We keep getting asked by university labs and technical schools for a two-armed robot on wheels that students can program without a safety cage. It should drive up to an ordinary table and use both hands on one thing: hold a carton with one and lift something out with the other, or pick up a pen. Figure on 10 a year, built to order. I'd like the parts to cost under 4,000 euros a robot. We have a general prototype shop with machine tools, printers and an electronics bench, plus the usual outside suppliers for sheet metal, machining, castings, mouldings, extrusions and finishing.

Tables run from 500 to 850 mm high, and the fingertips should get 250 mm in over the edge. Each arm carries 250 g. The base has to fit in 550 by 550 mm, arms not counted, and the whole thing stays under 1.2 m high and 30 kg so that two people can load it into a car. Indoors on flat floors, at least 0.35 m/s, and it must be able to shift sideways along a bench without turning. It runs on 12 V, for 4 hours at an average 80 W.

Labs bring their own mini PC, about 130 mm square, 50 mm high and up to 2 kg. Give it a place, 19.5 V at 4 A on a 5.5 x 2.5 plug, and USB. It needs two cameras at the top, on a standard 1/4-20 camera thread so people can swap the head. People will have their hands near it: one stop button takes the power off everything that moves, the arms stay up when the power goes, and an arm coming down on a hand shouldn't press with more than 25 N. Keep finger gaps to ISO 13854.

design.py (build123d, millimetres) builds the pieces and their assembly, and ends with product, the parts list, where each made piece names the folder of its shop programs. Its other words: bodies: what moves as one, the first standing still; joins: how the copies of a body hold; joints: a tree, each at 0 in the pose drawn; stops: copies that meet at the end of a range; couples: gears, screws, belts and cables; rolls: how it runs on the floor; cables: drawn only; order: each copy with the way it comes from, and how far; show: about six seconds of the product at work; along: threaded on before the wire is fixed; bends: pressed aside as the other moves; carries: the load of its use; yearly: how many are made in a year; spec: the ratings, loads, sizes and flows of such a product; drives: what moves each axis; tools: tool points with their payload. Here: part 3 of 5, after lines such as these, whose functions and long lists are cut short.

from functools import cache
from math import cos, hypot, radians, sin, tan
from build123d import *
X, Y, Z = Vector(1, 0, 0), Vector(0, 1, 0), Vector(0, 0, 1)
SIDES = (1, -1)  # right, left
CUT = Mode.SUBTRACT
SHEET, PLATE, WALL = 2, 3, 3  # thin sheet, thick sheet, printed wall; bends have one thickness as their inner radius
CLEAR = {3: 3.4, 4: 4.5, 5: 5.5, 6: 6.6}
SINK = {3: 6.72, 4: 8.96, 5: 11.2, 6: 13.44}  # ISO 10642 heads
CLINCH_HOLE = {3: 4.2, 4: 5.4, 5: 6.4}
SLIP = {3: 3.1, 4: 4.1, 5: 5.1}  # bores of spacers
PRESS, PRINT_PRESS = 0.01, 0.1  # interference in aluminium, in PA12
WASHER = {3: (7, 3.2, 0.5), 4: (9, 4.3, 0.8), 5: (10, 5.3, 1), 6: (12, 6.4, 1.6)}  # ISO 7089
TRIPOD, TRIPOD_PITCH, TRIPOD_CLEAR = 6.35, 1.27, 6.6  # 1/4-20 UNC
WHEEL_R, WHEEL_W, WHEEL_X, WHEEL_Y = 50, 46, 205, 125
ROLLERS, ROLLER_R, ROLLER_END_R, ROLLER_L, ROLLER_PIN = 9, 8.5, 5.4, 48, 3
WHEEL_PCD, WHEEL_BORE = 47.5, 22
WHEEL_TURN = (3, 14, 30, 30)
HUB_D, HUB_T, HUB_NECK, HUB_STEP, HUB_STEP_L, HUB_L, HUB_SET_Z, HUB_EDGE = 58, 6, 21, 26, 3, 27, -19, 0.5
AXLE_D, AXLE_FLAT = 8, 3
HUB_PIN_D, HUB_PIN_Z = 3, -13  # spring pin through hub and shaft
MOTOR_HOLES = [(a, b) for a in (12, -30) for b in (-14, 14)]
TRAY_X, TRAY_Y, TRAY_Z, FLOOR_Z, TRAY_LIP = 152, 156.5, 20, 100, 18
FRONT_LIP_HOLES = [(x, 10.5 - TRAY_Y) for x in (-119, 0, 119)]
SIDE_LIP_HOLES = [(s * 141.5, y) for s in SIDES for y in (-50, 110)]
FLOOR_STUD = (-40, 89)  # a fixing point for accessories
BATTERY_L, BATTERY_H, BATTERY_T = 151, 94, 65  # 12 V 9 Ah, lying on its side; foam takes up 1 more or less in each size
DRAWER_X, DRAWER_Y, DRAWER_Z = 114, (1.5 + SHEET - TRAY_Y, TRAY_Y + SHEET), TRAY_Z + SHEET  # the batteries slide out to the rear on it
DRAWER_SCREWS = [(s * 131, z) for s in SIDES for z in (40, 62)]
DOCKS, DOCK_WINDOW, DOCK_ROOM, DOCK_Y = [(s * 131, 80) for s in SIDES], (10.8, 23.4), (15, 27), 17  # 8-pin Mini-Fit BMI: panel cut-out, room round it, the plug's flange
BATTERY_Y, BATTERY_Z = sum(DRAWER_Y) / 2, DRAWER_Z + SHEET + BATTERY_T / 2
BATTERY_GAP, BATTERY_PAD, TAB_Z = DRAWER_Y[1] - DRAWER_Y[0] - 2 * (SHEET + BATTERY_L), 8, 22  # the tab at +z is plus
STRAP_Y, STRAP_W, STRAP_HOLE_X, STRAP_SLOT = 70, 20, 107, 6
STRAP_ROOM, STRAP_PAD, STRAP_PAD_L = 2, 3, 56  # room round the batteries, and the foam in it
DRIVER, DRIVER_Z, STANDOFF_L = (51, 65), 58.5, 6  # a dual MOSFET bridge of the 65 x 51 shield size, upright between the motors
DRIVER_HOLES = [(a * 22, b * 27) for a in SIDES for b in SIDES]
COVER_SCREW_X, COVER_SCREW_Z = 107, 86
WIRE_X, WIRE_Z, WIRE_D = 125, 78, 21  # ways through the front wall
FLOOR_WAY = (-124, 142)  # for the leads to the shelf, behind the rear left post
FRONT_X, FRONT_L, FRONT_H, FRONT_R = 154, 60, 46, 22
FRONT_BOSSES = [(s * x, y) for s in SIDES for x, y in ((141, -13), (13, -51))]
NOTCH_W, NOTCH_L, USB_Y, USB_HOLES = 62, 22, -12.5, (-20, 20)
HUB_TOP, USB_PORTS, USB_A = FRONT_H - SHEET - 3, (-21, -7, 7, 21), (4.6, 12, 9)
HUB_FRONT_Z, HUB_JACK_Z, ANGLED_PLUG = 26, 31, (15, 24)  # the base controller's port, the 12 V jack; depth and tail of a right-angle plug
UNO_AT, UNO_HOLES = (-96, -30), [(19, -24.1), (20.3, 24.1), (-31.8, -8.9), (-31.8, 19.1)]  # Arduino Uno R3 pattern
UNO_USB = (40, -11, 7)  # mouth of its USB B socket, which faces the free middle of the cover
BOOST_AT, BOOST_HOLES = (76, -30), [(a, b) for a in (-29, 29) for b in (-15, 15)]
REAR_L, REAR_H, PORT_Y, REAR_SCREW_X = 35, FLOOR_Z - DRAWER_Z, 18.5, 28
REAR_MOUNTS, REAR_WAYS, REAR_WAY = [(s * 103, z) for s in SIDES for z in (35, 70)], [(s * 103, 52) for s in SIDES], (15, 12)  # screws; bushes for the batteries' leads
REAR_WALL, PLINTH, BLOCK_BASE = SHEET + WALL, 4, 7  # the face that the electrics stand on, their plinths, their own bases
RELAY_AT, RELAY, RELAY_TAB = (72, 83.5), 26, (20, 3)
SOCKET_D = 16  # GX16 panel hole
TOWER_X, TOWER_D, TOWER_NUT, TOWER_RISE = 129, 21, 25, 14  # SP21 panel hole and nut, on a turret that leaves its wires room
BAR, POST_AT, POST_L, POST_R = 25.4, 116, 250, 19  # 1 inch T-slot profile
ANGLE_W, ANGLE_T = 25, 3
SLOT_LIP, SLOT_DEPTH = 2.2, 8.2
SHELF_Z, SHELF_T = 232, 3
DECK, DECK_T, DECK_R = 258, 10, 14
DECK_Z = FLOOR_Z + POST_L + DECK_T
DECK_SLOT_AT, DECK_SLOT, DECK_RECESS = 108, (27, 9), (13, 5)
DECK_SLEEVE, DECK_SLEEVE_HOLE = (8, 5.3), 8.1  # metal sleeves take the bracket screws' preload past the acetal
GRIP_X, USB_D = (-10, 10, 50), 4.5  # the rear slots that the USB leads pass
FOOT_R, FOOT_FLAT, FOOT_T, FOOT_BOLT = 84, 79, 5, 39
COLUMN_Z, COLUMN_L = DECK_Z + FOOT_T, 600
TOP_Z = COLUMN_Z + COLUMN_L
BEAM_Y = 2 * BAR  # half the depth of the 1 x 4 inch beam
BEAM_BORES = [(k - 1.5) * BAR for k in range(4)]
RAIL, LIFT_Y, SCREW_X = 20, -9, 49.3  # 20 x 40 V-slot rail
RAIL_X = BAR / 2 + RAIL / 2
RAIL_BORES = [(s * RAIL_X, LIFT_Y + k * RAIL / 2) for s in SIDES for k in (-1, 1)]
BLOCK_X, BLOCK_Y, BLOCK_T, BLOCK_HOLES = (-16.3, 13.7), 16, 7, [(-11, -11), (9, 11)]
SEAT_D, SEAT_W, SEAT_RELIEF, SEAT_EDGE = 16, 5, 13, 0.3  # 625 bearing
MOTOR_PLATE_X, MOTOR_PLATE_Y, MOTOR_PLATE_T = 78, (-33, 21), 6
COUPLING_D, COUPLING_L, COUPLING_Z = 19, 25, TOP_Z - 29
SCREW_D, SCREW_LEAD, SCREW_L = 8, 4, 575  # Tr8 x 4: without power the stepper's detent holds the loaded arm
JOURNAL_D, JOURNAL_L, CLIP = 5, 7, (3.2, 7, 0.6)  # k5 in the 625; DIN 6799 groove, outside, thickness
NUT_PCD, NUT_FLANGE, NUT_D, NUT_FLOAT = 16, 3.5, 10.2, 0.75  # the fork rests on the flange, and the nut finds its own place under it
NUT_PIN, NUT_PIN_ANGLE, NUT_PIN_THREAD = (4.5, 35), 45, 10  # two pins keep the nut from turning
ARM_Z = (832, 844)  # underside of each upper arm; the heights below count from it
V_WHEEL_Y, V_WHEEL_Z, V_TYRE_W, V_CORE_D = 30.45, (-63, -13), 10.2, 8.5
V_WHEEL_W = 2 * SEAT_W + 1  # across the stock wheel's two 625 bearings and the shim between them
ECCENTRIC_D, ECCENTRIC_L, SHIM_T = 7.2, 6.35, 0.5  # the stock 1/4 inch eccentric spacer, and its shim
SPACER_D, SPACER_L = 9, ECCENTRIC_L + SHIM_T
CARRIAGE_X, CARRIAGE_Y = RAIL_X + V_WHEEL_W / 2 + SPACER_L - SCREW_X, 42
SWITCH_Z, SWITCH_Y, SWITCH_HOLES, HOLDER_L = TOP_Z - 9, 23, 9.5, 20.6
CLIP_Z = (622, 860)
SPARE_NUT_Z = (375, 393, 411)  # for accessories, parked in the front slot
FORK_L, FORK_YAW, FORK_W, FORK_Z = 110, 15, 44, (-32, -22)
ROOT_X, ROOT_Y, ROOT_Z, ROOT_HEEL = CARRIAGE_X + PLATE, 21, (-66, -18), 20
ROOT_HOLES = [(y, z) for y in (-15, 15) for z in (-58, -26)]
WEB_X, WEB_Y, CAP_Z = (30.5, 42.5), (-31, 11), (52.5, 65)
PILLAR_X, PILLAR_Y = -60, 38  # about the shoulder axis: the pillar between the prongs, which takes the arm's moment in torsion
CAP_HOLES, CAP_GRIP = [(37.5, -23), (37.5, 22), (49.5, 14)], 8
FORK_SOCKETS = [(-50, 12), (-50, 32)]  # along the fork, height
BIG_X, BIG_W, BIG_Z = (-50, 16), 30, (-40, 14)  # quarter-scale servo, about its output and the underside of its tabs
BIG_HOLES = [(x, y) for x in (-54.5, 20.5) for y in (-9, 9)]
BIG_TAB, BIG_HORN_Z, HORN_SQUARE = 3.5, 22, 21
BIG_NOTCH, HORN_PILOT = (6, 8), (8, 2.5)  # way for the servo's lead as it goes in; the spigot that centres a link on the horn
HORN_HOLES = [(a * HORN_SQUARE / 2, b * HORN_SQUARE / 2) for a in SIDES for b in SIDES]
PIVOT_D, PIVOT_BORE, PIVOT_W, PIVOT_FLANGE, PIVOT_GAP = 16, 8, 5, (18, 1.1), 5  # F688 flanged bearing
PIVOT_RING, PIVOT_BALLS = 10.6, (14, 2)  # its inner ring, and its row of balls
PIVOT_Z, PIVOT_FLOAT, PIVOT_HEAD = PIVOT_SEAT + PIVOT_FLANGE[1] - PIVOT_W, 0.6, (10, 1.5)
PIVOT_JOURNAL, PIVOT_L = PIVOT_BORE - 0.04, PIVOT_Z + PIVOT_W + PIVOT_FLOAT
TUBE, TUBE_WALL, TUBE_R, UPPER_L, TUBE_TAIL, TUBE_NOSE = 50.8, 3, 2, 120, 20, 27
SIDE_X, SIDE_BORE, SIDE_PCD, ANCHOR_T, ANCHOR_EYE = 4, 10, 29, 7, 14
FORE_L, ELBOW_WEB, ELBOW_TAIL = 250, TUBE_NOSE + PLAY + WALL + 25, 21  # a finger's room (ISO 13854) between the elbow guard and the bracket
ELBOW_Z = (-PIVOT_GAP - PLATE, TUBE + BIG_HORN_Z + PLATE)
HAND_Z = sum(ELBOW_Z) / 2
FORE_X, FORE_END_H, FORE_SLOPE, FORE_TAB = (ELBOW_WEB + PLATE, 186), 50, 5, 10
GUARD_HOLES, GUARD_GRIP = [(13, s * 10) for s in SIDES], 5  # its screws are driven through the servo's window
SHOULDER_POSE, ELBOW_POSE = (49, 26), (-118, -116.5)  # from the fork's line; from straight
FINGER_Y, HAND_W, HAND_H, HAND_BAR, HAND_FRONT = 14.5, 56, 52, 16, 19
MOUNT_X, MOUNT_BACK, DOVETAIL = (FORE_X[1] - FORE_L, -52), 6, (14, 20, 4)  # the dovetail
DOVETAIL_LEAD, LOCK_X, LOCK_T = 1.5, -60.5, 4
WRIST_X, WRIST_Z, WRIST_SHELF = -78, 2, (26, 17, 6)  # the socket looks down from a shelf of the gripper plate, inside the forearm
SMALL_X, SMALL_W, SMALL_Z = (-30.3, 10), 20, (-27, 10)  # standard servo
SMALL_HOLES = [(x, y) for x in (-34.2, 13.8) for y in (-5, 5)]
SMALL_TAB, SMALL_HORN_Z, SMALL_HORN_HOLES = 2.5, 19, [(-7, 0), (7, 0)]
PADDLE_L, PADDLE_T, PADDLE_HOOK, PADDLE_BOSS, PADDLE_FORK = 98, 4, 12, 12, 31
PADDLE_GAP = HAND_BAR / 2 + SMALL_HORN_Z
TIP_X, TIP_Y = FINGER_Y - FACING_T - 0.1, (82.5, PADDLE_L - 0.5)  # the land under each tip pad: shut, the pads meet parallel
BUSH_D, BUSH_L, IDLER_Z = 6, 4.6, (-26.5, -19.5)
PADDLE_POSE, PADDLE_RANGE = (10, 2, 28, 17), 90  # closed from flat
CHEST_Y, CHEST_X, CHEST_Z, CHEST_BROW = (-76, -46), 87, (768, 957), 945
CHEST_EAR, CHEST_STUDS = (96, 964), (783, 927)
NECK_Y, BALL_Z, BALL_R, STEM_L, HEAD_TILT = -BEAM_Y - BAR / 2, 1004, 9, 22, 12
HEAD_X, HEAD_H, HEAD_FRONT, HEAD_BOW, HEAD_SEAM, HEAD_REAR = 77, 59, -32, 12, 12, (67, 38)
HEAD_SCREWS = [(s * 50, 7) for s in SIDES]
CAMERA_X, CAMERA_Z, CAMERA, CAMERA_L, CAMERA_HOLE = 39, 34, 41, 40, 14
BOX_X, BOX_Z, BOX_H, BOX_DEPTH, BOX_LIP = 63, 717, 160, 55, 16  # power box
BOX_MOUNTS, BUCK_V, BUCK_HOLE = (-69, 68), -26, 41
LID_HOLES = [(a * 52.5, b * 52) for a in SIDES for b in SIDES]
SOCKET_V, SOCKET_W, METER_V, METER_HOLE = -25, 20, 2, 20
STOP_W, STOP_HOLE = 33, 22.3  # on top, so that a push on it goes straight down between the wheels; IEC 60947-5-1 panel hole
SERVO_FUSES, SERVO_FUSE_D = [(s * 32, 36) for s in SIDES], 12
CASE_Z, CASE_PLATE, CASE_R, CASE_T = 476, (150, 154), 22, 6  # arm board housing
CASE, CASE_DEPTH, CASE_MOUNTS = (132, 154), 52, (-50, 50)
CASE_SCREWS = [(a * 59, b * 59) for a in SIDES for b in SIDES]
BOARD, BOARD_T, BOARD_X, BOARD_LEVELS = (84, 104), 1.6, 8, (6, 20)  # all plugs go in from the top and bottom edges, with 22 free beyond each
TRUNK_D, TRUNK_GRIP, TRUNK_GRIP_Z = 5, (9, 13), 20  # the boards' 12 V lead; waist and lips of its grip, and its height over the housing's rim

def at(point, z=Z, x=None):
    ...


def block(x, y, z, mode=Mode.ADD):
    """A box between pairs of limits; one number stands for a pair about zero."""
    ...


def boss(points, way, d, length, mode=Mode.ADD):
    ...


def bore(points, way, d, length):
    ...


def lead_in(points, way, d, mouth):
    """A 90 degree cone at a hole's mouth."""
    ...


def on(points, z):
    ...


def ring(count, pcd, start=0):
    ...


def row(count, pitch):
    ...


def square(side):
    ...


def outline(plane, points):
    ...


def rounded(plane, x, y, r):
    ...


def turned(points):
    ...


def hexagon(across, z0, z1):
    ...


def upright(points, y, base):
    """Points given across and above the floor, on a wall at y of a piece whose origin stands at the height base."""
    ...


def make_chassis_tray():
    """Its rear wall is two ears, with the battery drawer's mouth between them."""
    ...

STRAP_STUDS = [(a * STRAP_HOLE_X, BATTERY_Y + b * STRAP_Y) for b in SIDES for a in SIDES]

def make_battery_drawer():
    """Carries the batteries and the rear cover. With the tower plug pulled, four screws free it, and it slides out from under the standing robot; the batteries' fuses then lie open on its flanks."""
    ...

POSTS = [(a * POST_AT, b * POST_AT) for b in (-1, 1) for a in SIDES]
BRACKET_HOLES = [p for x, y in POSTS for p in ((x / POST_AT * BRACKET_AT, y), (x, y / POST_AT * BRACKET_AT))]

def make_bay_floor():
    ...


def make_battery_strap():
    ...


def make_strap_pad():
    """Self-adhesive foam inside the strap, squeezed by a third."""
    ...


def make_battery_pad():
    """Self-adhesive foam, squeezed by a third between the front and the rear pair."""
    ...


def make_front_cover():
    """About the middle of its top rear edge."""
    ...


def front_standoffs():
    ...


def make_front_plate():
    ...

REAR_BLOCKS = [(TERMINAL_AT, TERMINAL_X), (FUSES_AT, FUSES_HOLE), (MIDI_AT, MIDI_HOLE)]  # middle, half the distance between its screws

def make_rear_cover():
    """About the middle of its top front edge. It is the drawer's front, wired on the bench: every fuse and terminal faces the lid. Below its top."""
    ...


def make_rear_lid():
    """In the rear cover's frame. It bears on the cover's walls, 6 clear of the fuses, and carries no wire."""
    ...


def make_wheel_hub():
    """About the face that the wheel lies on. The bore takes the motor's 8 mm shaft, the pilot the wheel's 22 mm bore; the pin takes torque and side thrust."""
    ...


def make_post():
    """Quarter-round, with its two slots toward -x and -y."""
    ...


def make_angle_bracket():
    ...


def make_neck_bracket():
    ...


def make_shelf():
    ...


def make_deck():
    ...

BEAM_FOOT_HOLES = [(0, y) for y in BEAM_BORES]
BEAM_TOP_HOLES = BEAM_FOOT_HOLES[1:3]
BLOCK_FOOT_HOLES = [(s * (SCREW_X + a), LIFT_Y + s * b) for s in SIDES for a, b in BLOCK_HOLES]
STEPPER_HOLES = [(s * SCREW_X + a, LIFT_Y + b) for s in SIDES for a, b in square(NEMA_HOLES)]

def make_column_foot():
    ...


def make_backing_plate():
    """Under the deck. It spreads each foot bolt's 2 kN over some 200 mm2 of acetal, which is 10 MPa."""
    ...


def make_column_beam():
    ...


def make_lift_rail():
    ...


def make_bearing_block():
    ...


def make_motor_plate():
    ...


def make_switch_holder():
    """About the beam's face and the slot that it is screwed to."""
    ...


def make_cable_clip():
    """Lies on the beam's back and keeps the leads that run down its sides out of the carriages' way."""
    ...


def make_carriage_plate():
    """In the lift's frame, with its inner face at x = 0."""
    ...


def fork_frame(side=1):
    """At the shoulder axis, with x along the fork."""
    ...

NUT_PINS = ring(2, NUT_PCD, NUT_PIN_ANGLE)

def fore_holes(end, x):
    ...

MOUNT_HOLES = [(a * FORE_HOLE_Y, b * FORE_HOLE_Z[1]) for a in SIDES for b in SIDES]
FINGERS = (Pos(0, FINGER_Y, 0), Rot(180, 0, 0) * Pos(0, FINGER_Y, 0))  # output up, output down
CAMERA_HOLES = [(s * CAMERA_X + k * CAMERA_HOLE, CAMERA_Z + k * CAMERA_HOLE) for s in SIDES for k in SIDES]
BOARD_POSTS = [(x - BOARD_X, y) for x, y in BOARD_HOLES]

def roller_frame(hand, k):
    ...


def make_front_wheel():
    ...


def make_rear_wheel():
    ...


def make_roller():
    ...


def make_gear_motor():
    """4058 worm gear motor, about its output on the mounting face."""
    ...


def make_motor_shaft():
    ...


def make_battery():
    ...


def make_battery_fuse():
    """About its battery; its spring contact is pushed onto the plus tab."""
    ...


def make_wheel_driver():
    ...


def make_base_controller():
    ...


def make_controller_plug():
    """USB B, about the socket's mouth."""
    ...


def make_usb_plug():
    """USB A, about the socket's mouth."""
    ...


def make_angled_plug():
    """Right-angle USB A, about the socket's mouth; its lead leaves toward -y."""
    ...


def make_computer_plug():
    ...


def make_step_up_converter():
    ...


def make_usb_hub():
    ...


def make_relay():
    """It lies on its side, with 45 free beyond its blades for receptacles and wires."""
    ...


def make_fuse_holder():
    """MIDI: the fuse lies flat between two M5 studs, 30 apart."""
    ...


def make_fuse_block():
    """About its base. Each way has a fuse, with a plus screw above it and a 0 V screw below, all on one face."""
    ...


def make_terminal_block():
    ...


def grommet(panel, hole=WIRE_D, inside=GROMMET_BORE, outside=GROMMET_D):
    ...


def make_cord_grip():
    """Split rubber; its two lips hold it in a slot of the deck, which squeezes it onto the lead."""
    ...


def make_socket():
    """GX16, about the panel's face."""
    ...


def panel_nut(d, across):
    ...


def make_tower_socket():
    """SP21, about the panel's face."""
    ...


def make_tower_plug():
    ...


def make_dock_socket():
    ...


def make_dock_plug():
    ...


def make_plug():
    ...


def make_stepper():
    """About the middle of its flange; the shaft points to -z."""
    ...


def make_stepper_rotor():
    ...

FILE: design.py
@cache
def make_coupling():
    with BuildPart() as part:
        boss([(0, 0, 0)], Z, COUPLING_D, COUPLING_L)
        bore([(0, 0, 0)], Z, SCREW_D, COLUMN_Z + BLOCK_T + SCREW_L - COUPLING_Z)
        bore([(0, 0, 0)], Z, 5, COUPLING_L)
        for z in ((0, 8), (COUPLING_L - 8, COUPLING_L)):
            block((0, 10), 0.4, z, CUT)
    return part.part


@cache
def make_lead_screw():
    """About the shoulder that stands on the bearing."""
    r, journal, groove, c = SCREW_D / 2, (JOURNAL_D + PRESS / 2) / 2, -SEAT_W - CLIP[2] - 0.05, 0.5
    with BuildPart() as part:
        turned([(0, -JOURNAL_L), (journal - c, -JOURNAL_L), (journal, c - JOURNAL_L), (journal, groove), (CLIP[0] / 2, groove), (CLIP[0] / 2, -SEAT_W), (journal, -SEAT_W),
                (journal, 0), (r, 0), (r, SCREW_L - c), (r - c, SCREW_L), (0, SCREW_L)])
    return part.part


@cache
def make_lead_nut():
    with BuildPart() as part:
        boss([(0, 0, 0)], -Z, 22, NUT_FLANGE)
        boss([(0, 0, 0)], Z, NUT_D, 11)
        bore([(0, 0, 11)], -Z, SCREW_D + 0.1, 20)
        bore(on(ring(4, NUT_PCD, NUT_PIN_ANGLE), 0), -Z, CLEAR[3], NUT_FLANGE)
    return part.part


NUT_PIN_ENDS = [(0, 0, 0), (0, 0, NUT_PIN[1] - NUT_PIN_THREAD)]


@cache
def make_nut_pin():
    with BuildPart() as part:
        boss([(0, 0, 0)], Z, *NUT_PIN)
        chamfer(part.edges().sort_by(Axis.Z)[-1], 0.2)
        bore(NUT_PIN_ENDS, Z, 3, NUT_PIN_THREAD)
    return part.part


@cache
def make_v_wheel():
    h = V_TYRE_W / 2
    with BuildPart() as part:
        half = [(V_CORE_D / 2 + 0.05, h - 0.5), (8, h - 0.5), (8, h), (15 - h, h), (12, 3)]
        turned(half + [(r, -z) for r, z in reversed(half)])
    return part.part


@cache
def make_eccentric():
    with BuildPart() as part:
        hexagon(10, 0, ECCENTRIC_L)
        boss([(0, 0, ECCENTRIC_L)], Z, ECCENTRIC_D - 0.1, 2.5)
        bore([(0, 0, 0)], Z, SLIP[5], ECCENTRIC_L + 2.5)
    return part.part


@cache
def make_home_switch():
    with BuildPart() as part:
        block(3.2, 10, (-7, 3))
        for y in row(3, 8):
            block(1.4, (y - 0.25, y + 0.25), (3, 6.5))
        bore([(-3.2, s * SWITCH_HOLES / 2, 0) for s in SIDES], X, 2.4, 6.4)
    return part.part


@cache
def make_switch_lever():
    with BuildPart() as part:
        extrude(outline(Plane.YZ, [(9, -7), (7, -7), (-8, -14.6), (-7.8, -15), (7.1, -7.4), (9, -7.4)]), 2, both=True)
    return part.part


def servo_case(x, width, z, tab, holes, hole, spline):
    reach = (min(a for a, _ in holes) - 3.5, max(a for a, _ in holes) + 3.2)
    with BuildPart() as part:
        extrude(rounded(Plane.XY.offset(z[0]), x, (-width / 2, width / 2), 1.5), z[1] - z[0])
        chamfer(part.edges().group_by(Axis.Z)[-1], 1)
        extrude(rounded(Plane.XY, reach, (1 - width / 2, width / 2 - 1), 2), tab)
        boss([(0, 0, z[1])], Z, width * 0.65, 2)
        boss([(-width * 0.45, 0, z[1])], Z, width * 0.45, 1.5)
        bore(on(holes, 0), Z, hole, tab)
        bore([(0, 0, z[1] + 2)], -Z, spline + 0.06, 12)
        bore([(0, 0, z[1] - 2.95)], -Z, spline + 6.1, 3.1)
    return part.part


def servo_output(case_top, top, spline, disc, holes, pilot=None):
    """Output gear, spline and round horn."""
    with BuildPart() as part:
        boss([(0, 0, case_top - 9.5)], Z, spline, top - case_top + 9.5)
        boss([(0, 0, case_top - 3)], -Z, spline + 6, 3)
        boss([(0, 0, case_top + 2.5)], Z, spline + 4, top - case_top - 2.5)
        boss([(0, 0, top)], -Z, disc, 4)
        bore(on(holes, top), -Z, 3, 4)
        if pilot:
            r, height = pilot[0] / 2 - 0.05, top + pilot[1]
            turned([(0, top), (r, top), (r, height - 0.5), (r - 0.5, height), (0, height)])
    return part.part


@cache
def make_arm_servo():
    return servo_case(BIG_X, BIG_W, BIG_Z, BIG_TAB, BIG_HOLES, CLEAR[3], 10)


@cache
def make_arm_horn():
    return servo_output(BIG_Z[1], BIG_HORN_Z, 10, 36, HORN_HOLES, HORN_PILOT)


@cache
def make_gripper_servo():
    return servo_case(SMALL_X, SMALL_W, SMALL_Z, SMALL_TAB, SMALL_HOLES, CLEAR[3], 6)


@cache
def make_gripper_horn():
    return servo_output(SMALL_Z[1], SMALL_HORN_Z, 6, 20, SMALL_HORN_HOLES)


@cache
def make_ball_head():
    top = BALL_Z - TOP_Z
    with BuildPart() as part:
        turned([(0, 0), (13, 0), (13, 15), (12, 15), (12, 16.5), (13, 16.5), (13, top + 3), (12, top + 4), (0, top + 4)])
        boss([(0, 0, top - 13)], X, 8, 19)
        extrude(rounded(Plane.YZ.offset(18), (-4, 4), (top - 24, top + 2), 3.5), 5)
        with Locations((0, 0, top)):
            Sphere(BALL_R + 0.03, mode=CUT)
        bore([(0, 0, 0)], Z, TRIPOD, 9)
    return part.part


@cache
def make_ball_stud():
    with BuildPart() as part:
        Sphere(BALL_R)
        boss([(0, 0, 0)], Z, 9, STEM_L)
        boss([(0, 0, STEM_L)], -Z, 18, 2)
        boss([(0, 0, STEM_L)], Z, TRIPOD, 6)
    return part.part


@cache
def make_camera():
    """About the middle of its back; it looks along z."""
    with BuildPart() as part:
        extrude(rounded(Plane.XY, (-CAMERA / 2, CAMERA / 2), (-CAMERA / 2, CAMERA / 2), 3), CAMERA_L)
        boss([(0, 0, CAMERA_L)], Z, 12, 8)  # M12 lens
        boss([(0, 0, CAMERA_L + 8)], Z, 15, 6)
        lead_in([(0, 0, CAMERA_L + 14)], -Z, 7, 12)
        bore([(k * CAMERA_HOLE, k * CAMERA_HOLE, 0) for k in SIDES], Z, 3, 6)
    return part.part


# ---------------------------------------------------------------- standard parts

def shank(d, length):
    turned([(0, 0), (d / 2, 0), (d / 2, 0.12 * d - length), (0.38 * d, -length), (0, -length)])


def socket(across, top, depth):
    with BuildSketch(Plane.XY.offset(top)) as key:
        RegularPolygon(across / 2, 6, major_radius=False)
    extrude(key.sketch, -depth, mode=CUT)


@cache
def button_screw(d, length):
    r = (0.95 if d < 6 else 0.875) * d
    with BuildPart() as part:
        turned([(0, 0), (r, 0), (r, 0.08 * d), (0.905 * r, 0.22 * d), (0.42 * d, 0.55 * d), (0, 0.55 * d)])
        shank(d, length)
        socket(0.62 * d, 0.55 * d, 0.33 * d)
    return part.part


@cache
def cap_screw(d, length):
    with BuildPart() as part:
        boss([(0, 0, 0)], Z, 1.5 * d + 1, d)
        chamfer(part.edges().sort_by(Axis.Z)[-1], d / 10)
        shank(d, length)
        socket(0.8 * d, d, 0.55 * d)
    return part.part


@cache
def sunk_screw(d, length):
    with BuildPart() as part:
        turned([(0, 0), (SINK[d] / 2, 0), (d / 2, (d - SINK[d]) / 2), (0, (d - SINK[d]) / 2)])
        shank(d, length)
        socket(0.62 * d, 0, 0.44 * d)
    return part.part


@cache
def tapping_screw(d, length):
    with BuildPart() as part:
        turned([(0, -length), (0.1 * d, -length), (d / 2, 0.8 * d - length), (d / 2, 0), (0.95 * d, 0), (0.95 * d, 0.48 * d), (0.62 * d, 0.83 * d), (0, 0.83 * d)])
        block(0.5 * d, 0.1 * d, (0.4 * d, d), CUT)
        block(0.1 * d, 0.5 * d, (0.4 * d, d), CUT)
    return part.part


@cache
def set_screw(d, length):
    with BuildPart() as part:
        shank(d, length)
        socket(d / 2, 0, 2.3)
    return part.part


@cache
def lock_nut(d):
    across, metal, height = {4: (7, 3.2, 5), 5: (8, 4.7, 6.2)}[d]
    with BuildPart() as part:
        hexagon(across, 0, metal)
        boss([(0, 0, metal)], Z, 0.9 * across, height - metal)
        bore([(0, 0, 0)], Z, d, height)
    return part.part


@cache
def clinch_stud(d, length):
    with BuildPart() as part:
        boss([(0, 0, 0)], Z, d, length)
        chamfer(part.edges().sort_by(Axis.Z)[-1], 0.12 * d)
    return part.part


@cache
def e_clip():
    groove, outside, thick = CLIP
    with BuildPart() as part:
        boss([(0, 0, 0)], Z, outside, thick)
        bore([(0, 0, 0)], Z, groove, thick)
        block((0, outside), 0.44 * groove, (0, thick), CUT)
    return part.part


@cache
def cap_nut():
    with BuildPart() as part:
        hexagon(8, 0, 4)
        boss([(0, 0, 4)], Z, 7.6, 6)
        fillet(part.edges().sort_by(Axis.Z)[-1], 3.7)
        bore([(0, 0, 0)], Z, 5, 7.5)
    return part.part


@cache
def clinch_nut(d):
    body, height = {3: (6.3, 1.5), 4: (7.9, 2), 5: (8.7, 2)}[d]
    with BuildPart() as part:
        boss([(0, 0, 0)], Z, body, height)
        boss([(0, 0, 0)], -Z, CLINCH_HOLE[d], 0.9)
        bore([(0, 0, -1)], Z, d, 4)
    return part.part


@cache
def bush(outer, inner, z0, z1):
    with BuildPart() as part:
        boss([(0, 0, z0)], Z, outer, z1 - z0)
        bore([(0, 0, z0)], Z, inner, z1 - z0)
    return part.part


def washer(d):
    outer, inner, thick = WASHER[d]
    return bush(outer, inner, 0, thick)


@cache
def outer_ring(outer, inner, width):
    lip = outer / 2 - 1
    with BuildPart() as part:
        turned([(inner / 2 + 0.05, 0.3), (lip, 0.3), (lip, 0), (outer / 2, 0), (outer / 2, width), (lip, width), (lip, width - 0.3), (inner / 2 + 0.05, width - 0.3)])
    return part.part


@cache
def make_pivot_bearing_outer():
    (flange, thick), (track, width) = PIVOT_FLANGE, PIVOT_BALLS
    with BuildPart() as part:
        add(outer_ring(PIVOT_D, PIVOT_RING, PIVOT_W))
        with Locations((0, 0, PIVOT_W - thick)):
            add(bush(flange, PIVOT_D - 1, 0, thick))
        bore([(0, 0, (PIVOT_W - width) / 2 - 0.05)], Z, track + 0.1, width + 0.1)
    return part.part


@cache
def make_pivot_bearing_inner():
    track, width = PIVOT_BALLS
    with BuildPart() as part:
        boss([(0, 0, 0)], Z, PIVOT_RING, PIVOT_W)
        boss([(0, 0, (PIVOT_W - width) / 2)], Z, track, width)
        bore([(0, 0, 0)], Z, PIVOT_BORE, PIVOT_W)
    return part.part


def spring_ball(x):
    """Presses on the slot's floor, so that the nut or stud stays at the height where it is put."""
    floor = SLOT_LIP - SLOT_DEPTH
    with Locations((x, 0, floor)):
        Cone(0.6, 1.5, 1.3, align=(Align.CENTER, Align.CENTER, Align.MIN))


@cache
def slot_nut():
    """For the 1 inch series, about the underside of the slot's lips."""
    with BuildPart() as part:
        block(8, 5, (-3.2, 0))
        block(8, 3.5, (-4.7, 0))
        block(8, 3.1, (0, 1.5))
        spring_ball(5.5)
        bore([(0, 0, -4.7)], Z, 5, 6.2)
    return part.part


@cache
def slot_stud():
    with BuildPart() as part:
        block(6, 5, (-3, 0))
        block(6, 3.5, (-4.7, 0))
        spring_ball(4)
        boss([(0, 0, 0)], Z, 5, 32)
    return part.part


@cache
def pillar(length):
    with BuildPart() as part:
        hexagon(5.5, 0, length)
        boss([(0, 0, 0)], -Z, 3, 6)
        bore([(0, 0, length)], -Z, 3, 5)
    return part.part


# ---------------------------------------------------------------- where everything stands

def spots(points, way=Z, frame=Pos()):
    return [frame * at(p, way) for p in points]


def inside(frames, *local):
    return [frame * place for frame in frames for place in local]


FLIP = Rot(180, 0, 0)
CORNERS = [(s, e) for e in (-1, 1) for s in SIDES]  # front right, front left, rear right, rear left
wheels = [at((s * WHEEL_X, e * WHEEL_Y, WHEEL_R), s * X, -Z) * Rot(0, 0, turn) for (s, e), turn in zip(CORNERS, WHEEL_TURN)]
hubs = inside(wheels, Pos(0, 0, -WHEEL_W / 2))
motors = [at((s * (TRAY_X - SHEET), e * WHEEL_Y, WHEEL_R), s * X, e * Y) for s, e in CORNERS]
drivers = [at((s * TRAY_X, 0, DRIVER_Z), -s * X, -s * Y) for s in SIDES]
batteries = [at((0, BATTERY_Y + e * (BATTERY_L + BATTERY_GAP) / 2, BATTERY_Z), s * e * Z, -e * Y) for s, e in CORNERS]
straps = [Pos(0, BATTERY_Y + e * STRAP_Y, DRAWER_Z + SHEET) for e in SIDES]
front, rear = Pos(0, -TRAY_Y, FLOOR_Z), Pos(0, TRAY_Y, FLOOR_Z)
front_plate = front * Pos(0, 0, -FRONT_H)
posts = [Pos(x, y, FLOOR_Z) * Rot(0, 0, turn) for (x, y), turn in zip(POSTS, (-90, 180, 0, 90))]
post_faces = [(Vector(x, y) + way * BAR / 2, way) for x, y in POSTS for way in (-X * x / POST_AT, -Y * y / POST_AT)]
floor_brackets = [at(p + Z * FLOOR_Z, Z, way) for p, way in post_faces]
shelf_brackets = [at(p + Z * SHELF_Z, -Z, way) for p, way in post_faces[::2]]
deck_brackets = [at(p + Z * (DECK_Z - DECK_T), -Z, way) for p, way in post_faces]
neck_bracket = at((0, -BEAM_Y, TOP_Z), -Z, -Y)
brackets = floor_brackets + shelf_brackets + deck_brackets + [neck_bracket]
lifts = [Pos(s * SCREW_X, LIFT_Y) * Rot(0, 0, 90 - s * 90) for s in SIDES]
holders = [Pos(s * BAR / 2, BEAM_BORES[3], SWITCH_Z) * Rot(0, 90 - s * 90, 0) for s in SIDES]
switches = [Pos(s * (BAR / 2 + HOLDER_L + 3.2), SWITCH_Y, SWITCH_Z) for s in SIDES]
steppers = [Pos(s * SCREW_X, LIFT_Y, TOP_Z + MOTOR_PLATE_T) for s in SIDES]
carriages = [lift * Pos(0, 0, z) for lift, z in zip(lifts, ARM_Z)]
wheel_axle = lambda x, ys=(-V_WHEEL_Y, V_WHEEL_Y), way=X: inside(carriages, *[at((x, y, z), way) for y in ys for z in V_WHEEL_Z])

forks = [Pos(s * SCREW_X, LIFT_Y, z) for s, z in zip(SIDES, ARM_Z)]
on_forks = lambda points, z: [fork * Pos(s * x, y, z) for fork, s in zip(forks, SIDES) for x, y in points]
shoulders = [fork * fork_frame(s) for fork, s in zip(forks, SIDES)]
upper_arms = [shoulder * Rot(0, 0, s * turn) for shoulder, s, turn in zip(shoulders, SIDES, SHOULDER_POSE)]
forearms = [arm * Pos(UPPER_L, 0, 0) * Rot(0, 0, s * turn) for arm, s, turn in zip(upper_arms, SIDES, ELBOW_POSE)]
guards = inside(upper_arms, Pos(UPPER_L, 0, 0))
anchors = [arm * at((SIDE_X, s * (TUBE_WALL - TUBE / 2), TUBE / 2), s * Y, X) for arm, s in zip(upper_arms, SIDES)]
hands = inside(forearms, Pos(FORE_L, 0, HAND_Z))
fingers = inside(hands, *FINGERS)
paddles = [finger * Rot(0, 0, -turn) for finger, turn in zip(fingers, PADDLE_POSE)]
shoulder_servos, elbow_servos = inside(shoulders, Pos(0, 0, FORK_Z[1])), inside(upper_arms, Pos(UPPER_L, 0, TUBE))
pivots = inside(upper_arms, Pos(0, 0, TUBE), Pos(UPPER_L, 0, 0) * FLIP)  # shoulder, elbow
ball = Pos(0, NECK_Y, BALL_Z) * Rot(HEAD_TILT, 0, 0)
head = ball * Pos(0, 0, STEM_L)
box, case = at((0, BEAM_Y, BOX_Z), Y, -X), at((0, BEAM_Y, CASE_Z), Y, -X)
lid = box * Pos(0, 0, BOX_DEPTH)
sockets = [box * at((-s * BOX_X, SOCKET_V, SOCKET_W), -s * X) for s in SIDES]
clips = [at((0, BEAM_Y, z), Y, -X) for z in CLIP_Z]
charge_port = rear * Pos(0, PORT_Y, 0)
tower_port, relay = rear * Pos(TOWER_X, PORT_Y, TOWER_RISE), at((RELAY_AT[0], TRAY_Y + REAR_WALL, RELAY_AT[1]), Y, -X)
terminal_block, fuse_block, fuse_holder = rear_blocks = [at((x, TRAY_Y + REAR_WALL + PLINTH, z), Y, X) for (x, z), _ in REAR_BLOCKS]
dock_sockets, dock_plugs = ([at(p, way, Z) for p in upright(DOCKS, TRAY_Y + y, 0)] for y, way in ((-SHEET, Y), (DOCK_Y, -Y)))
controller, booster, usb_hub = front_plate * Pos(*UNO_AT, STANDOFF_L), front_plate * Pos(*BOOST_AT, STANDOFF_L), front_plate * Pos(0, USB_Y, SHEET)
computer_plug, host_plug = at((-68, 66, SHELF_Z + SHELF_T + 5), Y, Z), at((-48, 66, SHELF_Z + SHELF_T + 4), Y, Z)  # they lie ready on the shelf
trunk_grip = case * at((0, -CASE[1] / 2, CASE_T + TRUNK_GRIP_Z), Y)
stop_button = box * at((0, BOX_H / 2, STOP_W), Y)
fork_sockets = [shoulder * at((x, s * PILLAR_Y, z), -s * Y, X) for shoulder, s in zip(shoulders, SIDES) for x, z in FORK_SOCKETS]
wrist_sockets = inside(hands, at((WRIST_X, 0, WRIST_Z), -Z, Y))
cap_nuts = on(BRACKET_HOLES[::2], SHELF_Z + SHELF_T) + on(BRACKET_HOLES, DECK_Z)
spare_nuts = [at((0, SLOT_LIP - BEAM_Y, z), -Y, Z) for z in SPARE_NUT_Z]
strap_pads = [at((s * BATTERY_H / 2, 0, BATTERY_T + STRAP_ROOM), -Z, X) for s in SIDES] + [at((s * (BATTERY_H + STRAP_ROOM), 0, BATTERY_T / 2), -s * X, Z) for s in SIDES]
board_z = (CASE_T + BOARD_LEVELS[0], CASE_T + sum(BOARD_LEVELS) + BOARD_T)
in_slot = lambda frame, v: frame * at((0, v, -SLOT_LIP), Z, Y)

places = {
    "Chassis tray": [Pos(0, 0, TRAY_Z)],
    "Lip nut": spots(on(FRONT_LIP_HOLES + SIDE_LIP_HOLES, FLOOR_Z - PLATE - SHEET), -Z),
    "Drawer nut": spots(upright(DRAWER_SCREWS, TRAY_Y - SHEET, 0), -Y),
    "Dock socket": dock_sockets,
    "Wall grommet": [at((s * WIRE_X, -TRAY_Y, WIRE_Z), Y) for s in SIDES] + [box * at((0, -BOX_H / 2, SOCKET_W), Y)],
    "Driver standoff": inside(drivers, *spots(on(DRIVER_HOLES, 0))),
    "Driver screw": inside(drivers, *spots(on(DRIVER_HOLES, STANDOFF_L + BOARD_T))),
    "Module standoff": spots(on(front_standoffs(), 0), Z, front_plate),
    "Module screw": spots(on(front_standoffs(), STANDOFF_L + BOARD_T), Z, front_plate),
    "Wheel driver": inside(drivers, Pos(0, 0, STANDOFF_L)),
    "Gear motor": motors,
    "Motor shaft": inside(wheels, Pos(0, 0, TRAY_X - SHEET - WHEEL_X)),
    "Motor screw": inside(motors, *spots(on(MOTOR_HOLES, SHEET))),
    "Wheel hub": hubs,
    "Hub set screw": inside(hubs, at((AXLE_FLAT + 6, 0, HUB_SET_Z), X)),
    "Hub pin": inside(hubs, at((0, 0, HUB_PIN_Z), Y)),
    "Front wheel": wheels[:2],
    "Rear wheel": wheels[2:],
    "Front roller": inside(wheels[:2], *[roller_frame(1, k) for k in range(ROLLERS)]),
    "Rear roller": inside(wheels[2:], *[roller_frame(-1, k) for k in range(ROLLERS)]),
    "Wheel screw": inside(wheels, *spots(on(ring(3, WHEEL_PCD, 60), WHEEL_W / 2))),
    "Battery drawer": [Pos(0, 0, DRAWER_Z)],
    "Drawer screw": spots(upright(DRAWER_SCREWS, DRAWER_Y[1], 0), Y),
    "Strap stud": spots(on(STRAP_STUDS, DRAWER_Z)),
    "Battery": batteries,
    "Battery fuse": batteries,
    "Battery pad": [at((0, BATTERY_Y - BATTERY_PAD / 2, BATTERY_Z), Y, X)],
    "Battery strap": straps,
    "Strap pad": inside(straps, *strap_pads),
    "Strap nut": spots(on(STRAP_STUDS, DRAWER_Z + 2 * SHEET)),
    "Front cover": [front],
    "Front plate": [front_plate],
    "Front plate screw": spots(on(FRONT_BOSSES, 0), -Z, front_plate),
    "Base controller": [controller],
    "Controller plug": [controller * at(UNO_USB, X, Y)],
    "Step up converter": [booster],
    "USB hub": [usb_hub],
    "USB plug": [usb_hub * Pos(USB_PORTS[2], 0, HUB_TOP)],
    "Angled plug": [usb_hub * at((0, -8.5, HUB_FRONT_Z), -Y, Z)],
    "Host plug": [host_plug],
    "Computer plug": [computer_plug],
    "USB hub screw": spots([(x, USB_Y, 0) for x in USB_HOLES], -Z, front_plate),
    "Rear cover": [rear],
    "Cover insert": spots([(s * COVER_SCREW_X, -TRAY_Y, COVER_SCREW_Z) for s in SIDES], Y),
    "Cover nut": spots(upright(REAR_MOUNTS, TRAY_Y, 0), -Y),
    "Cover screw": spots([(s * COVER_SCREW_X, SHEET - TRAY_Y, COVER_SCREW_Z) for s in SIDES] + upright(REAR_MOUNTS, TRAY_Y + REAR_WALL, 0), Y),
    "Rear lid": [rear],
    "Rear lid insert": spots([(s * REAR_SCREW_X, PORT_Y, -WALL) for s in SIDES], Z, rear),
    "Rear lid screw": spots([(s * REAR_SCREW_X, PORT_Y, 0) for s in SIDES], Z, rear),
    "Dock plug": dock_plugs,
    "Relay": [relay],
    "Fuse holder": [fuse_holder],
    "Fuse block": [fuse_block],
    "Relay screw": [relay * Pos(-RELAY_TAB[0], 0, RELAY)],
    "Terminal block": [terminal_block],
    "Terminal screw": [frame * Pos(s * half, 0, BLOCK_BASE) for frame, (_, half) in zip(rear_blocks, REAR_BLOCKS) for s in SIDES],
    "Tower socket": [tower_port],
    "Tower nut": [tower_port * Pos(0, 0, -WALL) * FLIP],
    "Tower plug": [tower_port],
    "Floor grommet": spots(on([FLOOR_WAY], FLOOR_Z - PLATE)),
    "Socket": sockets,
    "Charge port": [charge_port],
    "Socket nut": inside(sockets, Pos(0, 0, -SHEET) * FLIP) + [charge_port * Pos(0, 0, -WALL) * FLIP],
    "Plug": sockets,
    "Bay floor": [Pos(0, 0, FLOOR_Z - PLATE)],
    "Floor nut": spots(on(BRACKET_HOLES, FLOOR_Z - PLATE), -Z),
    "Accessory nut": spots(on([FLOOR_STUD], FLOOR_Z - PLATE), -Z),
    "Accessory screw": spots(on([FLOOR_STUD], FLOOR_Z)),
    "Front floor screw": spots(on(FRONT_LIP_HOLES, FLOOR_Z)),
    "Side floor screw": spots(on(SIDE_LIP_HOLES, FLOOR_Z)),
    "Post": posts,
    "Angle bracket": brackets[:-1],
    "Neck bracket": [neck_bracket],
    "Slot nut": inside(brackets, at((-SLOT_LIP, 0, BAR / 2), X, Z)) + inside(holders, at((-SLOT_LIP, 0, 0), X, Z))
    + [in_slot(box, v) for v in BOX_MOUNTS] + [in_slot(case, v) for v in CASE_MOUNTS] + [in_slot(clip, 0) for clip in clips] + spare_nuts,
    "Slot set screw": inside(spare_nuts, Pos(0, 0, 8 + SLOT_LIP - SLOT_DEPTH)),
    "Slot screw": inside(brackets, at((ANGLE_T, 0, BAR / 2), X)) + inside(holders, at((ANGLE_T, 0, 0), X)) + inside(clips, Pos(0, 0, ANGLE_T)),
    "Floor bracket screw": inside(floor_brackets, Pos(BAR / 2, 0, ANGLE_T)),
    "Shelf": [Pos(0, 0, SHELF_Z)],
    "Shelf screw": inside(shelf_brackets, Pos(BAR / 2, 0, ANGLE_T)),
    "Deck": [Pos(0, 0, DECK_Z - DECK_T)],
    "Cord grip": spots([(x, DECK_SLOT_AT, DECK_Z) for x in GRIP_X]),
    "Deck screw": inside(deck_brackets, Pos(BAR / 2, 0, ANGLE_T)),
    "Post washer": spots(on(POSTS, DECK_Z - DECK_RECESS[1])),
    "Post screw": spots(on(POSTS, DECK_Z - DECK_RECESS[1] + WASHER[6][2])),
    "Deck sleeve": spots(on(BRACKET_HOLES, DECK_Z - DECK_T)),
    "Cap nut washer": spots(cap_nuts),
    "Cap nut": inside(spots(cap_nuts), Pos(0, 0, WASHER[5][2])) + spots([(0, CHEST_Y[0], z) for z in CHEST_STUDS], -Y),
    "Column foot": [Pos(0, 0, DECK_Z)],
    "Foot bolt": spots(on(square(2 * FOOT_BOLT), COLUMN_Z)),
    "Backing plate": [Pos(0, 0, DECK_Z - DECK_T - PLATE)],
    "Foot nut": spots(on(square(2 * FOOT_BOLT), DECK_Z - DECK_T - PLATE), -Z),
    "Column beam": [Pos(0, 0, COLUMN_Z)],
    "Lift rail": [Pos(s * RAIL_X, LIFT_Y, COLUMN_Z) for s in SIDES],
    "Column screw": spots(on(RAIL_BORES, DECK_Z), -Z),
    "Beam foot screw": spots(on(BEAM_FOOT_HOLES, DECK_Z), -Z),
    "Bearing block": inside(lifts, Pos(0, 0, COLUMN_Z)),
    "Block screw": spots(on(BLOCK_FOOT_HOLES, DECK_Z), -Z),
    "Screw bearing outer": inside(lifts, Pos(0, 0, COLUMN_Z + BLOCK_T - SEAT_W)),
    "Screw bearing inner": inside(lifts, Pos(0, 0, COLUMN_Z + BLOCK_T - SEAT_W)),
    "Lead screw": inside(lifts, Pos(0, 0, COLUMN_Z + BLOCK_T)),
    "Screw clip": inside(lifts, Pos(0, 0, COLUMN_Z + BLOCK_T - SEAT_W - CLIP[2] - 0.02)),
    "Coupling": inside(lifts, Pos(0, 0, COUPLING_Z)),
    "Motor plate": [Pos(0, 0, TOP_Z)],
    "Motor plate screw": spots(on(RAIL_BORES, TOP_Z + MOTOR_PLATE_T)),
    "Beam top screw": spots(on(BEAM_TOP_HOLES, TOP_Z + MOTOR_PLATE_T)),
    "Stepper": steppers,
    "Stepper rotor": steppers,
    "Stepper screw": spots(on(STEPPER_HOLES, TOP_Z), -Z),
    "Switch holder": holders,
    "Cable clip": clips,
    "Home switch": switches,
    "Switch lever": switches,
    "Switch screw": [switch * at((s * 3.2, k * SWITCH_HOLES / 2, 0), s * X) for switch, s in zip(switches, SIDES) for k in SIDES],
    "Carriage plate": inside(carriages, Pos(CARRIAGE_X, 0, 0)),
    "V wheel": wheel_axle(RAIL_X - SCREW_X),
    "V wheel core": wheel_axle(RAIL_X - SCREW_X),
    "V wheel screw": wheel_axle(RAIL_X - SCREW_X - V_WHEEL_W / 2, way=-X),
    "Wheel spacer": wheel_axle(CARRIAGE_X - SPACER_L, [-V_WHEEL_Y]),
    "Eccentric": wheel_axle(CARRIAGE_X - ECCENTRIC_L, [V_WHEEL_Y]),
    "Wheel shim": wheel_axle(CARRIAGE_X - SPACER_L, [V_WHEEL_Y]),
    "V wheel nut": wheel_axle(ROOT_X),
    "Right fork": forks[:1],
    "Left fork": forks[1:],
    "Root insert": inside(carriages, *spots([(ROOT_X, y, z) for y, z in ROOT_HOLES], -X)),
    "Root screw": inside(carriages, *spots([(CARRIAGE_X, y, z) for y, z in ROOT_HOLES], -X)),
    "Lead nut": inside(carriages, Pos(0, 0, ROOT_Z[0])),
    "Nut pin": on_forks(NUT_PINS, ROOT_Z[0]),
    "Lead nut screw": inside(on_forks(NUT_PINS, ROOT_Z[0] - NUT_FLANGE), FLIP),
    "Nut pin washer": on_forks(NUT_PINS, ROOT_Z[0] + NUT_PIN[1]),
    "Nut pin screw": on_forks(NUT_PINS, ROOT_Z[0] + NUT_PIN[1] + WASHER[3][2]),
    "Servo insert": inside(shoulder_servos, *spots(on(BIG_HOLES, 0))),
    "Shoulder servo": shoulder_servos,
    "Shoulder servo screw": inside(shoulder_servos, *spots(on(BIG_HOLES, BIG_TAB))),
    "Shoulder horn": inside(upper_arms, Pos(0, 0, FORK_Z[1])),
    "Shoulder horn screw": inside(upper_arms, *spots(on(HORN_HOLES, TUBE_WALL))),
    "Right fork cap": forks[:1],
    "Left fork cap": forks[1:],
    "Cap insert": on_forks(CAP_HOLES, CAP_Z[0]),
    "Fork cap washer": on_forks(CAP_HOLES, CAP_Z[0] + CAP_GRIP),
    "Fork cap screw": on_forks(CAP_HOLES, CAP_Z[0] + CAP_GRIP + WASHER[4][2]),
    "Pivot spacer": pivots,
    "Pivot bearing outer": inside(pivots, Pos(0, 0, PIVOT_Z)),
    "Pivot bearing inner": inside(pivots, Pos(0, 0, PIVOT_Z)),
    "Pivot screw": inside(pivots, Pos(0, 0, PIVOT_L + PIVOT_HEAD[1])),
    "Pivot nut": inside(pivots, Pos(0, 0, -TUBE_WALL) * FLIP),
    "Upper arm": upper_arms,
    "Cable anchor": anchors,
    "Anchor screw": inside(anchors, *spots(on(ring(4, SIDE_PCD), -TUBE_WALL), -Z)),
    "Elbow guard": guards,
    "Guard screw": inside(guards, *spots(on(GUARD_HOLES, TUBE_WALL + GUARD_GRIP))),
    "Elbow servo": elbow_servos,
    "Elbow servo screw": inside(elbow_servos, *spots(on(BIG_HOLES, BIG_TAB))),
    "Elbow horn": inside(forearms, Pos(0, 0, TUBE)),
    "Elbow horn screw": inside(forearms, *spots(on(HORN_HOLES, ELBOW_Z[1]))),
    "Elbow bracket": forearms,
    "Elbow grommet": inside(forearms, at((ELBOW_WEB, 0, HAND_Z), X)),
    "Fork socket": fork_sockets,
    "Fork plug": fork_sockets,
    "Wrist socket": wrist_sockets,
    "Wrist plug": wrist_sockets,
    "Forearm": forearms,
    "Forearm nut": inside(forearms, *spots(fore_holes(0, FORE_X[0] + SHEET), X), *spots(fore_holes(1, FORE_X[1] - SHEET), -X)),
    "Forearm screw": inside(forearms, *spots(fore_holes(0, ELBOW_WEB), -X)),
    "Gripper plate": hands,
    "Gripper plate screw": inside(hands, *spots([(MOUNT_X[0] + 6, y, z) for y, z in MOUNT_HOLES], X)),
    "Gripper holder": hands,
    "Lock insert": inside(hands, Pos(LOCK_X, 0, HAND_H / 2)),
    "Lock screw": inside(hands, Pos(LOCK_X, 0, HAND_H / 2 + LOCK_T)),
    "Gripper servo": inside(fingers, Pos(0, 0, HAND_BAR / 2)),
    "Gripper servo screw": inside(fingers, *spots(on(SMALL_HOLES, HAND_BAR / 2 + SMALL_TAB))),
    "Gripper horn": inside(paddles, Pos(0, 0, HAND_BAR / 2)),
    "Paddle": paddles,
    "Paddle facing": paddles,
    "Tip pad": inside(paddles, at((TIP_X, sum(TIP_Y) / 2, 0), X, Y)),
    "Paddle screw": inside(paddles, *spots(on(SMALL_HORN_HOLES, PADDLE_GAP + PADDLE_T))),
    "Idler insert": inside(fingers, Pos(0, 0, IDLER_Z[0]) * FLIP),
    "Paddle bush": inside(fingers, Pos(0, 0, IDLER_Z[0]) * FLIP),
    "Idler screw": inside(fingers, Pos(0, 0, IDLER_Z[0] - BUSH_L) * FLIP),
    "Chest stud": [at((0, SLOT_LIP - BEAM_Y, z), -Y, Z) for z in CHEST_STUDS],
    "Chest cover": [Pos()],
    "Ball head": [Pos(0, NECK_Y, TOP_Z)],
    "Ball head screw": [neck_bracket * Pos(BAR / 2, 0, ANGLE_T)],
    "Ball stud": [ball],
    "Head insert": [head * FLIP],
    "Head shell": [head],
    "Visor": [head],
    "Head back": [head],
    "Head screw": spots([(x, HEAD_SEAM + 4, z) for x, z in HEAD_SCREWS], Y, head),
    "Camera": [head * at((s * CAMERA_X, HEAD_REAR[1] - WALL, CAMERA_Z), -Y, X) for s in SIDES],
    "Camera screw": spots([(x, HEAD_REAR[1], z) for x, z in CAMERA_HOLES], Y, head),
    "Power box": [box],
    "Power box screw": [box * Pos(0, v, SHEET) for v in BOX_MOUNTS],
    "Step down converter": [box * Pos(0, BUCK_V, SHEET)],
    "Converter screw": spots([(s * BUCK_HOLE, BUCK_V, 0) for s in SIDES], -Z, box),
    "Lid nut": spots(on(LID_HOLES, -SHEET), -Z, lid),
    "Power box lid": [lid],
    "Lid screw": spots(on(LID_HOLES, SHEET), Z, lid),
    "Meter": [lid * Pos(0, METER_V, SHEET)],
    "Meter screw": spots([(s * METER_HOLE, METER_V, 0) for s in SIDES], -Z, lid),
    "Servo fuse": spots(on(SERVO_FUSES, SHEET), Z, lid),
    "Servo fuse nut": spots(on(SERVO_FUSES, 0), -Z, lid),
    "Stop collar": [stop_button],
    "Stop knob": [stop_button],
    "Stop contacts": [stop_button * Pos(0, 0, -SHEET) * FLIP],
    "Board plate": [case],
    "Board plate screw": [case * Pos(0, v, CASE_T) for v in CASE_MOUNTS],
    "Short pillar": spots(on(BOARD_POSTS, CASE_T), Z, case),
    "Long pillar": spots(on(BOARD_POSTS, board_z[0] + BOARD_T), Z, case),
    "Arm board": [case * Pos(-BOARD_X, 0, z) for z in board_z],
    "Board screw": spots(on(BOARD_POSTS, board_z[1] + BOARD_T), Z, case),
    "Board housing": [case * Pos(0, 0, CASE_T)],
    "Trunk grip": [trunk_grip],
    "Housing screw": spots(on(CASE_SCREWS, 0), -Z, case),
}


def copies(name, piece):
    return [place * piece for place in places[name]]


if __name__ == "__main__":
    assembly = Compound(children=[
        *copies("Chassis tray", make_chassis_tray()),  # Chassis tray
        *copies("Lip nut", clinch_nut(3)),  # Lip nut
        *copies("Drawer nut", clinch_nut(4)),  # Drawer nut
        *copies("Dock socket", make_dock_socket()),  # Dock socket
        *copies("Wall grommet", grommet(SHEET)),  # Wall grommet
        *copies("Driver standoff", bush(CLINCH_HOLE[3], 3, 0, STANDOFF_L)),  # Driver standoff
        *copies("Driver screw", cap_screw(3, 6)),  # Driver screw
        *copies("Module standoff", bush(CLINCH_HOLE[3], 3, 0, STANDOFF_L)),  # Module standoff
        *copies("Module screw", cap_screw(3, 6)),  # Module screw
        *copies("Wheel driver", make_wheel_driver()),  # Wheel driver
        *copies("Gear motor", make_gear_motor()),  # Gear motor
        *copies("Motor shaft", make_motor_shaft()),  # Motor shaft
        *copies("Motor screw", button_screw(4, 8)),  # Motor screw
        *copies("Wheel hub", make_wheel_hub()),  # Wheel hub
        *copies("Hub set screw", set_screw(5, 6)),  # Hub set screw
        *copies("Hub pin", bush(HUB_PIN_D, 1.8, -10, 10)),  # Hub pin
        *copies("Front wheel", make_front_wheel()),  # Front wheel
        *copies("Rear wheel", make_rear_wheel()),  # Rear wheel
        *copies("Front roller", make_roller()),  # Front roller
        *copies("Rear roller", make_roller()),  # Rear roller
        *copies("Wheel screw", button_screw(5, 55)),  # Wheel screw
        *copies("Battery drawer", make_battery_drawer()),  # Battery drawer
        *copies("Drawer screw", button_screw(4, 8)),  # Drawer screw
        *copies("Strap stud", clinch_stud(4, 10)),  # Strap stud
        *copies("Battery", make_battery()),  # Battery
        *copies("Battery fuse", make_battery_fuse()),  # Battery fuse
        *copies("Battery pad", make_battery_pad()),  # Battery pad
        *copies("Battery strap", make_battery_strap()),  # Battery strap
        *copies("Strap pad", make_strap_pad()),  # Strap pad
        *copies("Strap nut", lock_nut(4)),  # Strap nut
        *copies("Front cover", make_front_cover()),  # Front cover
        *copies("Front plate", make_front_plate()),  # Front plate
        *copies("Front plate screw", tapping_screw(2.9, 9.5)),  # Front plate screw
        *copies("Base controller", make_base_controller()),  # Base controller
        *copies("Controller plug", make_controller_plug()),  # Controller plug
        *copies("Step up converter", make_step_up_converter()),  # Step up converter
        *copies("USB hub", make_usb_hub()),  # USB hub
        *copies("USB plug", make_usb_plug()),  # USB plug
        *copies("Angled plug", make_angled_plug()),  # Angled plug
        *copies("Host plug", make_usb_plug()),  # Host plug
        *copies("Computer plug", make_computer_plug()),  # Computer plug
        *copies("USB hub screw", button_screw(3, 6)),  # USB hub screw
        *copies("Rear cover", make_rear_cover()),  # Rear cover
        *copies("Cover insert", bush(5, 4, -8, 0)),  # Cover insert
        *copies("Cover nut", clinch_nut(4)),  # Cover nut
        *copies("Cover screw", button_screw(4, 10)),  # Cover screw
        *copies("Rear lid", make_rear_lid()),  # Rear lid
        *copies("Rear lid insert", bush(4, 3, -5, 0)),  # Rear lid insert
        *copies("Rear lid screw", button_screw(3, 8)),  # Rear lid screw
        *copies("Dock plug", make_dock_plug()),  # Dock plug
        *copies("Relay", make_relay()),  # Relay
        *copies("Fuse holder", make_fuse_holder()),  # Fuse holder
        *copies("Fuse block", make_fuse_block()),  # Fuse block
        *copies("Relay screw", tapping_screw(2.9, 9.5)),  # Relay screw
        *copies("Terminal block", make_terminal_block()),  # Terminal block
        *copies("Terminal screw", tapping_screw(2.9, 13)),  # Terminal screw
        *copies("Tower socket", make_tower_socket()),  # Tower socket
        *copies("Tower nut", panel_nut(TOWER_D, TOWER_NUT)),  # Tower nut
        *copies("Tower plug", make_tower_plug()),  # Tower plug
        *copies("Floor grommet", grommet(PLATE)),  # Floor grommet
        *copies("Socket", make_socket()),  # Socket
        *copies("Charge port", make_socket()),  # Charge port
        *copies("Socket nut", panel_nut(SOCKET_D, 19)),  # Socket nut
        *copies("Plug", make_plug()),  # Plug
        *copies("Bay floor", make_bay_floor()),  # Bay floor
        *copies("Floor nut", clinch_nut(5)),  # Floor nut
        *copies("Accessory nut", clinch_nut(4)),  # Accessory nut
        *copies("Accessory screw", button_screw(4, 6)),  # Accessory screw
        *copies("Front floor screw", button_screw(3, 8)),  # Front floor screw
        *copies("Side floor screw", sunk_screw(3, 8)),  # Side floor screw
        *copies("Post", make_post()),  # Post
        *copies("Angle bracket", make_angle_bracket()),  # Angle bracket
        *copies("Neck bracket", make_neck_bracket()),  # Neck bracket
        *copies("Slot nut", slot_nut()),  # Slot nut
        *copies("Slot screw", button_screw(5, 10)),  # Slot screw
        *copies("Slot set screw", set_screw(5, 8)),  # Slot set screw
        *copies("Floor bracket screw", button_screw(5, 8)),  # Floor bracket screw
        *copies("Shelf", make_shelf()),  # Shelf
        *copies("Shelf screw", button_screw(5, 12)),  # Shelf screw
        *copies("Deck", make_deck()),  # Deck
        *copies("Cord grip", make_cord_grip()),  # Cord grip
        *copies("Deck screw", button_screw(5, 20)),  # Deck screw

        *copies("Deck sleeve", bush(*DECK_SLEEVE, 0, DECK_T)),  # Deck sleeve
        *copies("Post washer", washer(6)),  # Post washer
        *copies("Post screw", button_screw(6, 16)),  # Post screw
        *copies("Cap nut washer", washer(5)),  # Cap nut washer
        *copies("Cap nut", cap_nut()),  # Cap nut
        *copies("Column foot", make_column_foot()),  # Column foot
        *copies("Foot bolt", button_screw(5, 25)),  # Foot bolt
        *copies("Backing plate", make_backing_plate()),  # Backing plate
        *copies("Foot nut", lock_nut(5)),  # Foot nut
        *copies("Column beam", make_column_beam()),  # Column beam
        *copies("Lift rail", make_lift_rail()),  # Lift rail
        *copies("Column screw", sunk_screw(5, 20)),  # Column screw
        *copies("Beam foot screw", sunk_screw(6, 20)),  # Beam foot screw
        *copies("Bearing block", make_bearing_block()),  # Bearing block
        *copies("Block screw", sunk_screw(3, 12)),  # Block screw
        *copies("Screw bearing outer", outer_ring(SEAT_D, 8.5, SEAT_W)),  # Screw bearing outer
        *copies("Screw bearing inner", bush(8.5, JOURNAL_D, 0, SEAT_W)),  # Screw bearing inner
        *copies("Lead screw", make_lead_screw()),  # Lead screw
        *copies("Screw clip", e_clip()),  # Screw clip
        *copies("Coupling", make_coupling()),  # Coupling
        *copies("Motor plate", make_motor_plate()),  # Motor plate
        *copies("Motor plate screw", button_screw(5, 20)),  # Motor plate screw
        *copies("Beam top screw", button_screw(6, 20)),  # Beam top screw
        *copies("Stepper", make_stepper()),  # Stepper
        *copies("Stepper rotor", make_stepper_rotor()),  # Stepper rotor
        *copies("Stepper screw", sunk_screw(3, 10)),  # Stepper screw
        *copies("Switch holder", make_switch_holder()),  # Switch holder
        *copies("Cable clip", make_cable_clip()),  # Cable clip
        *copies("Home switch", make_home_switch()),  # Home switch
        *copies("Switch lever", make_switch_lever()),  # Switch lever
        *copies("Switch screw", tapping_screw(2.2, 13)),  # Switch screw
        *copies("Carriage plate", make_carriage_plate()),  # Carriage plate
        *copies("V wheel", make_v_wheel()),  # V wheel
        *copies("V wheel core", bush(V_CORE_D, 5, -V_WHEEL_W / 2, V_WHEEL_W / 2)),  # V wheel core
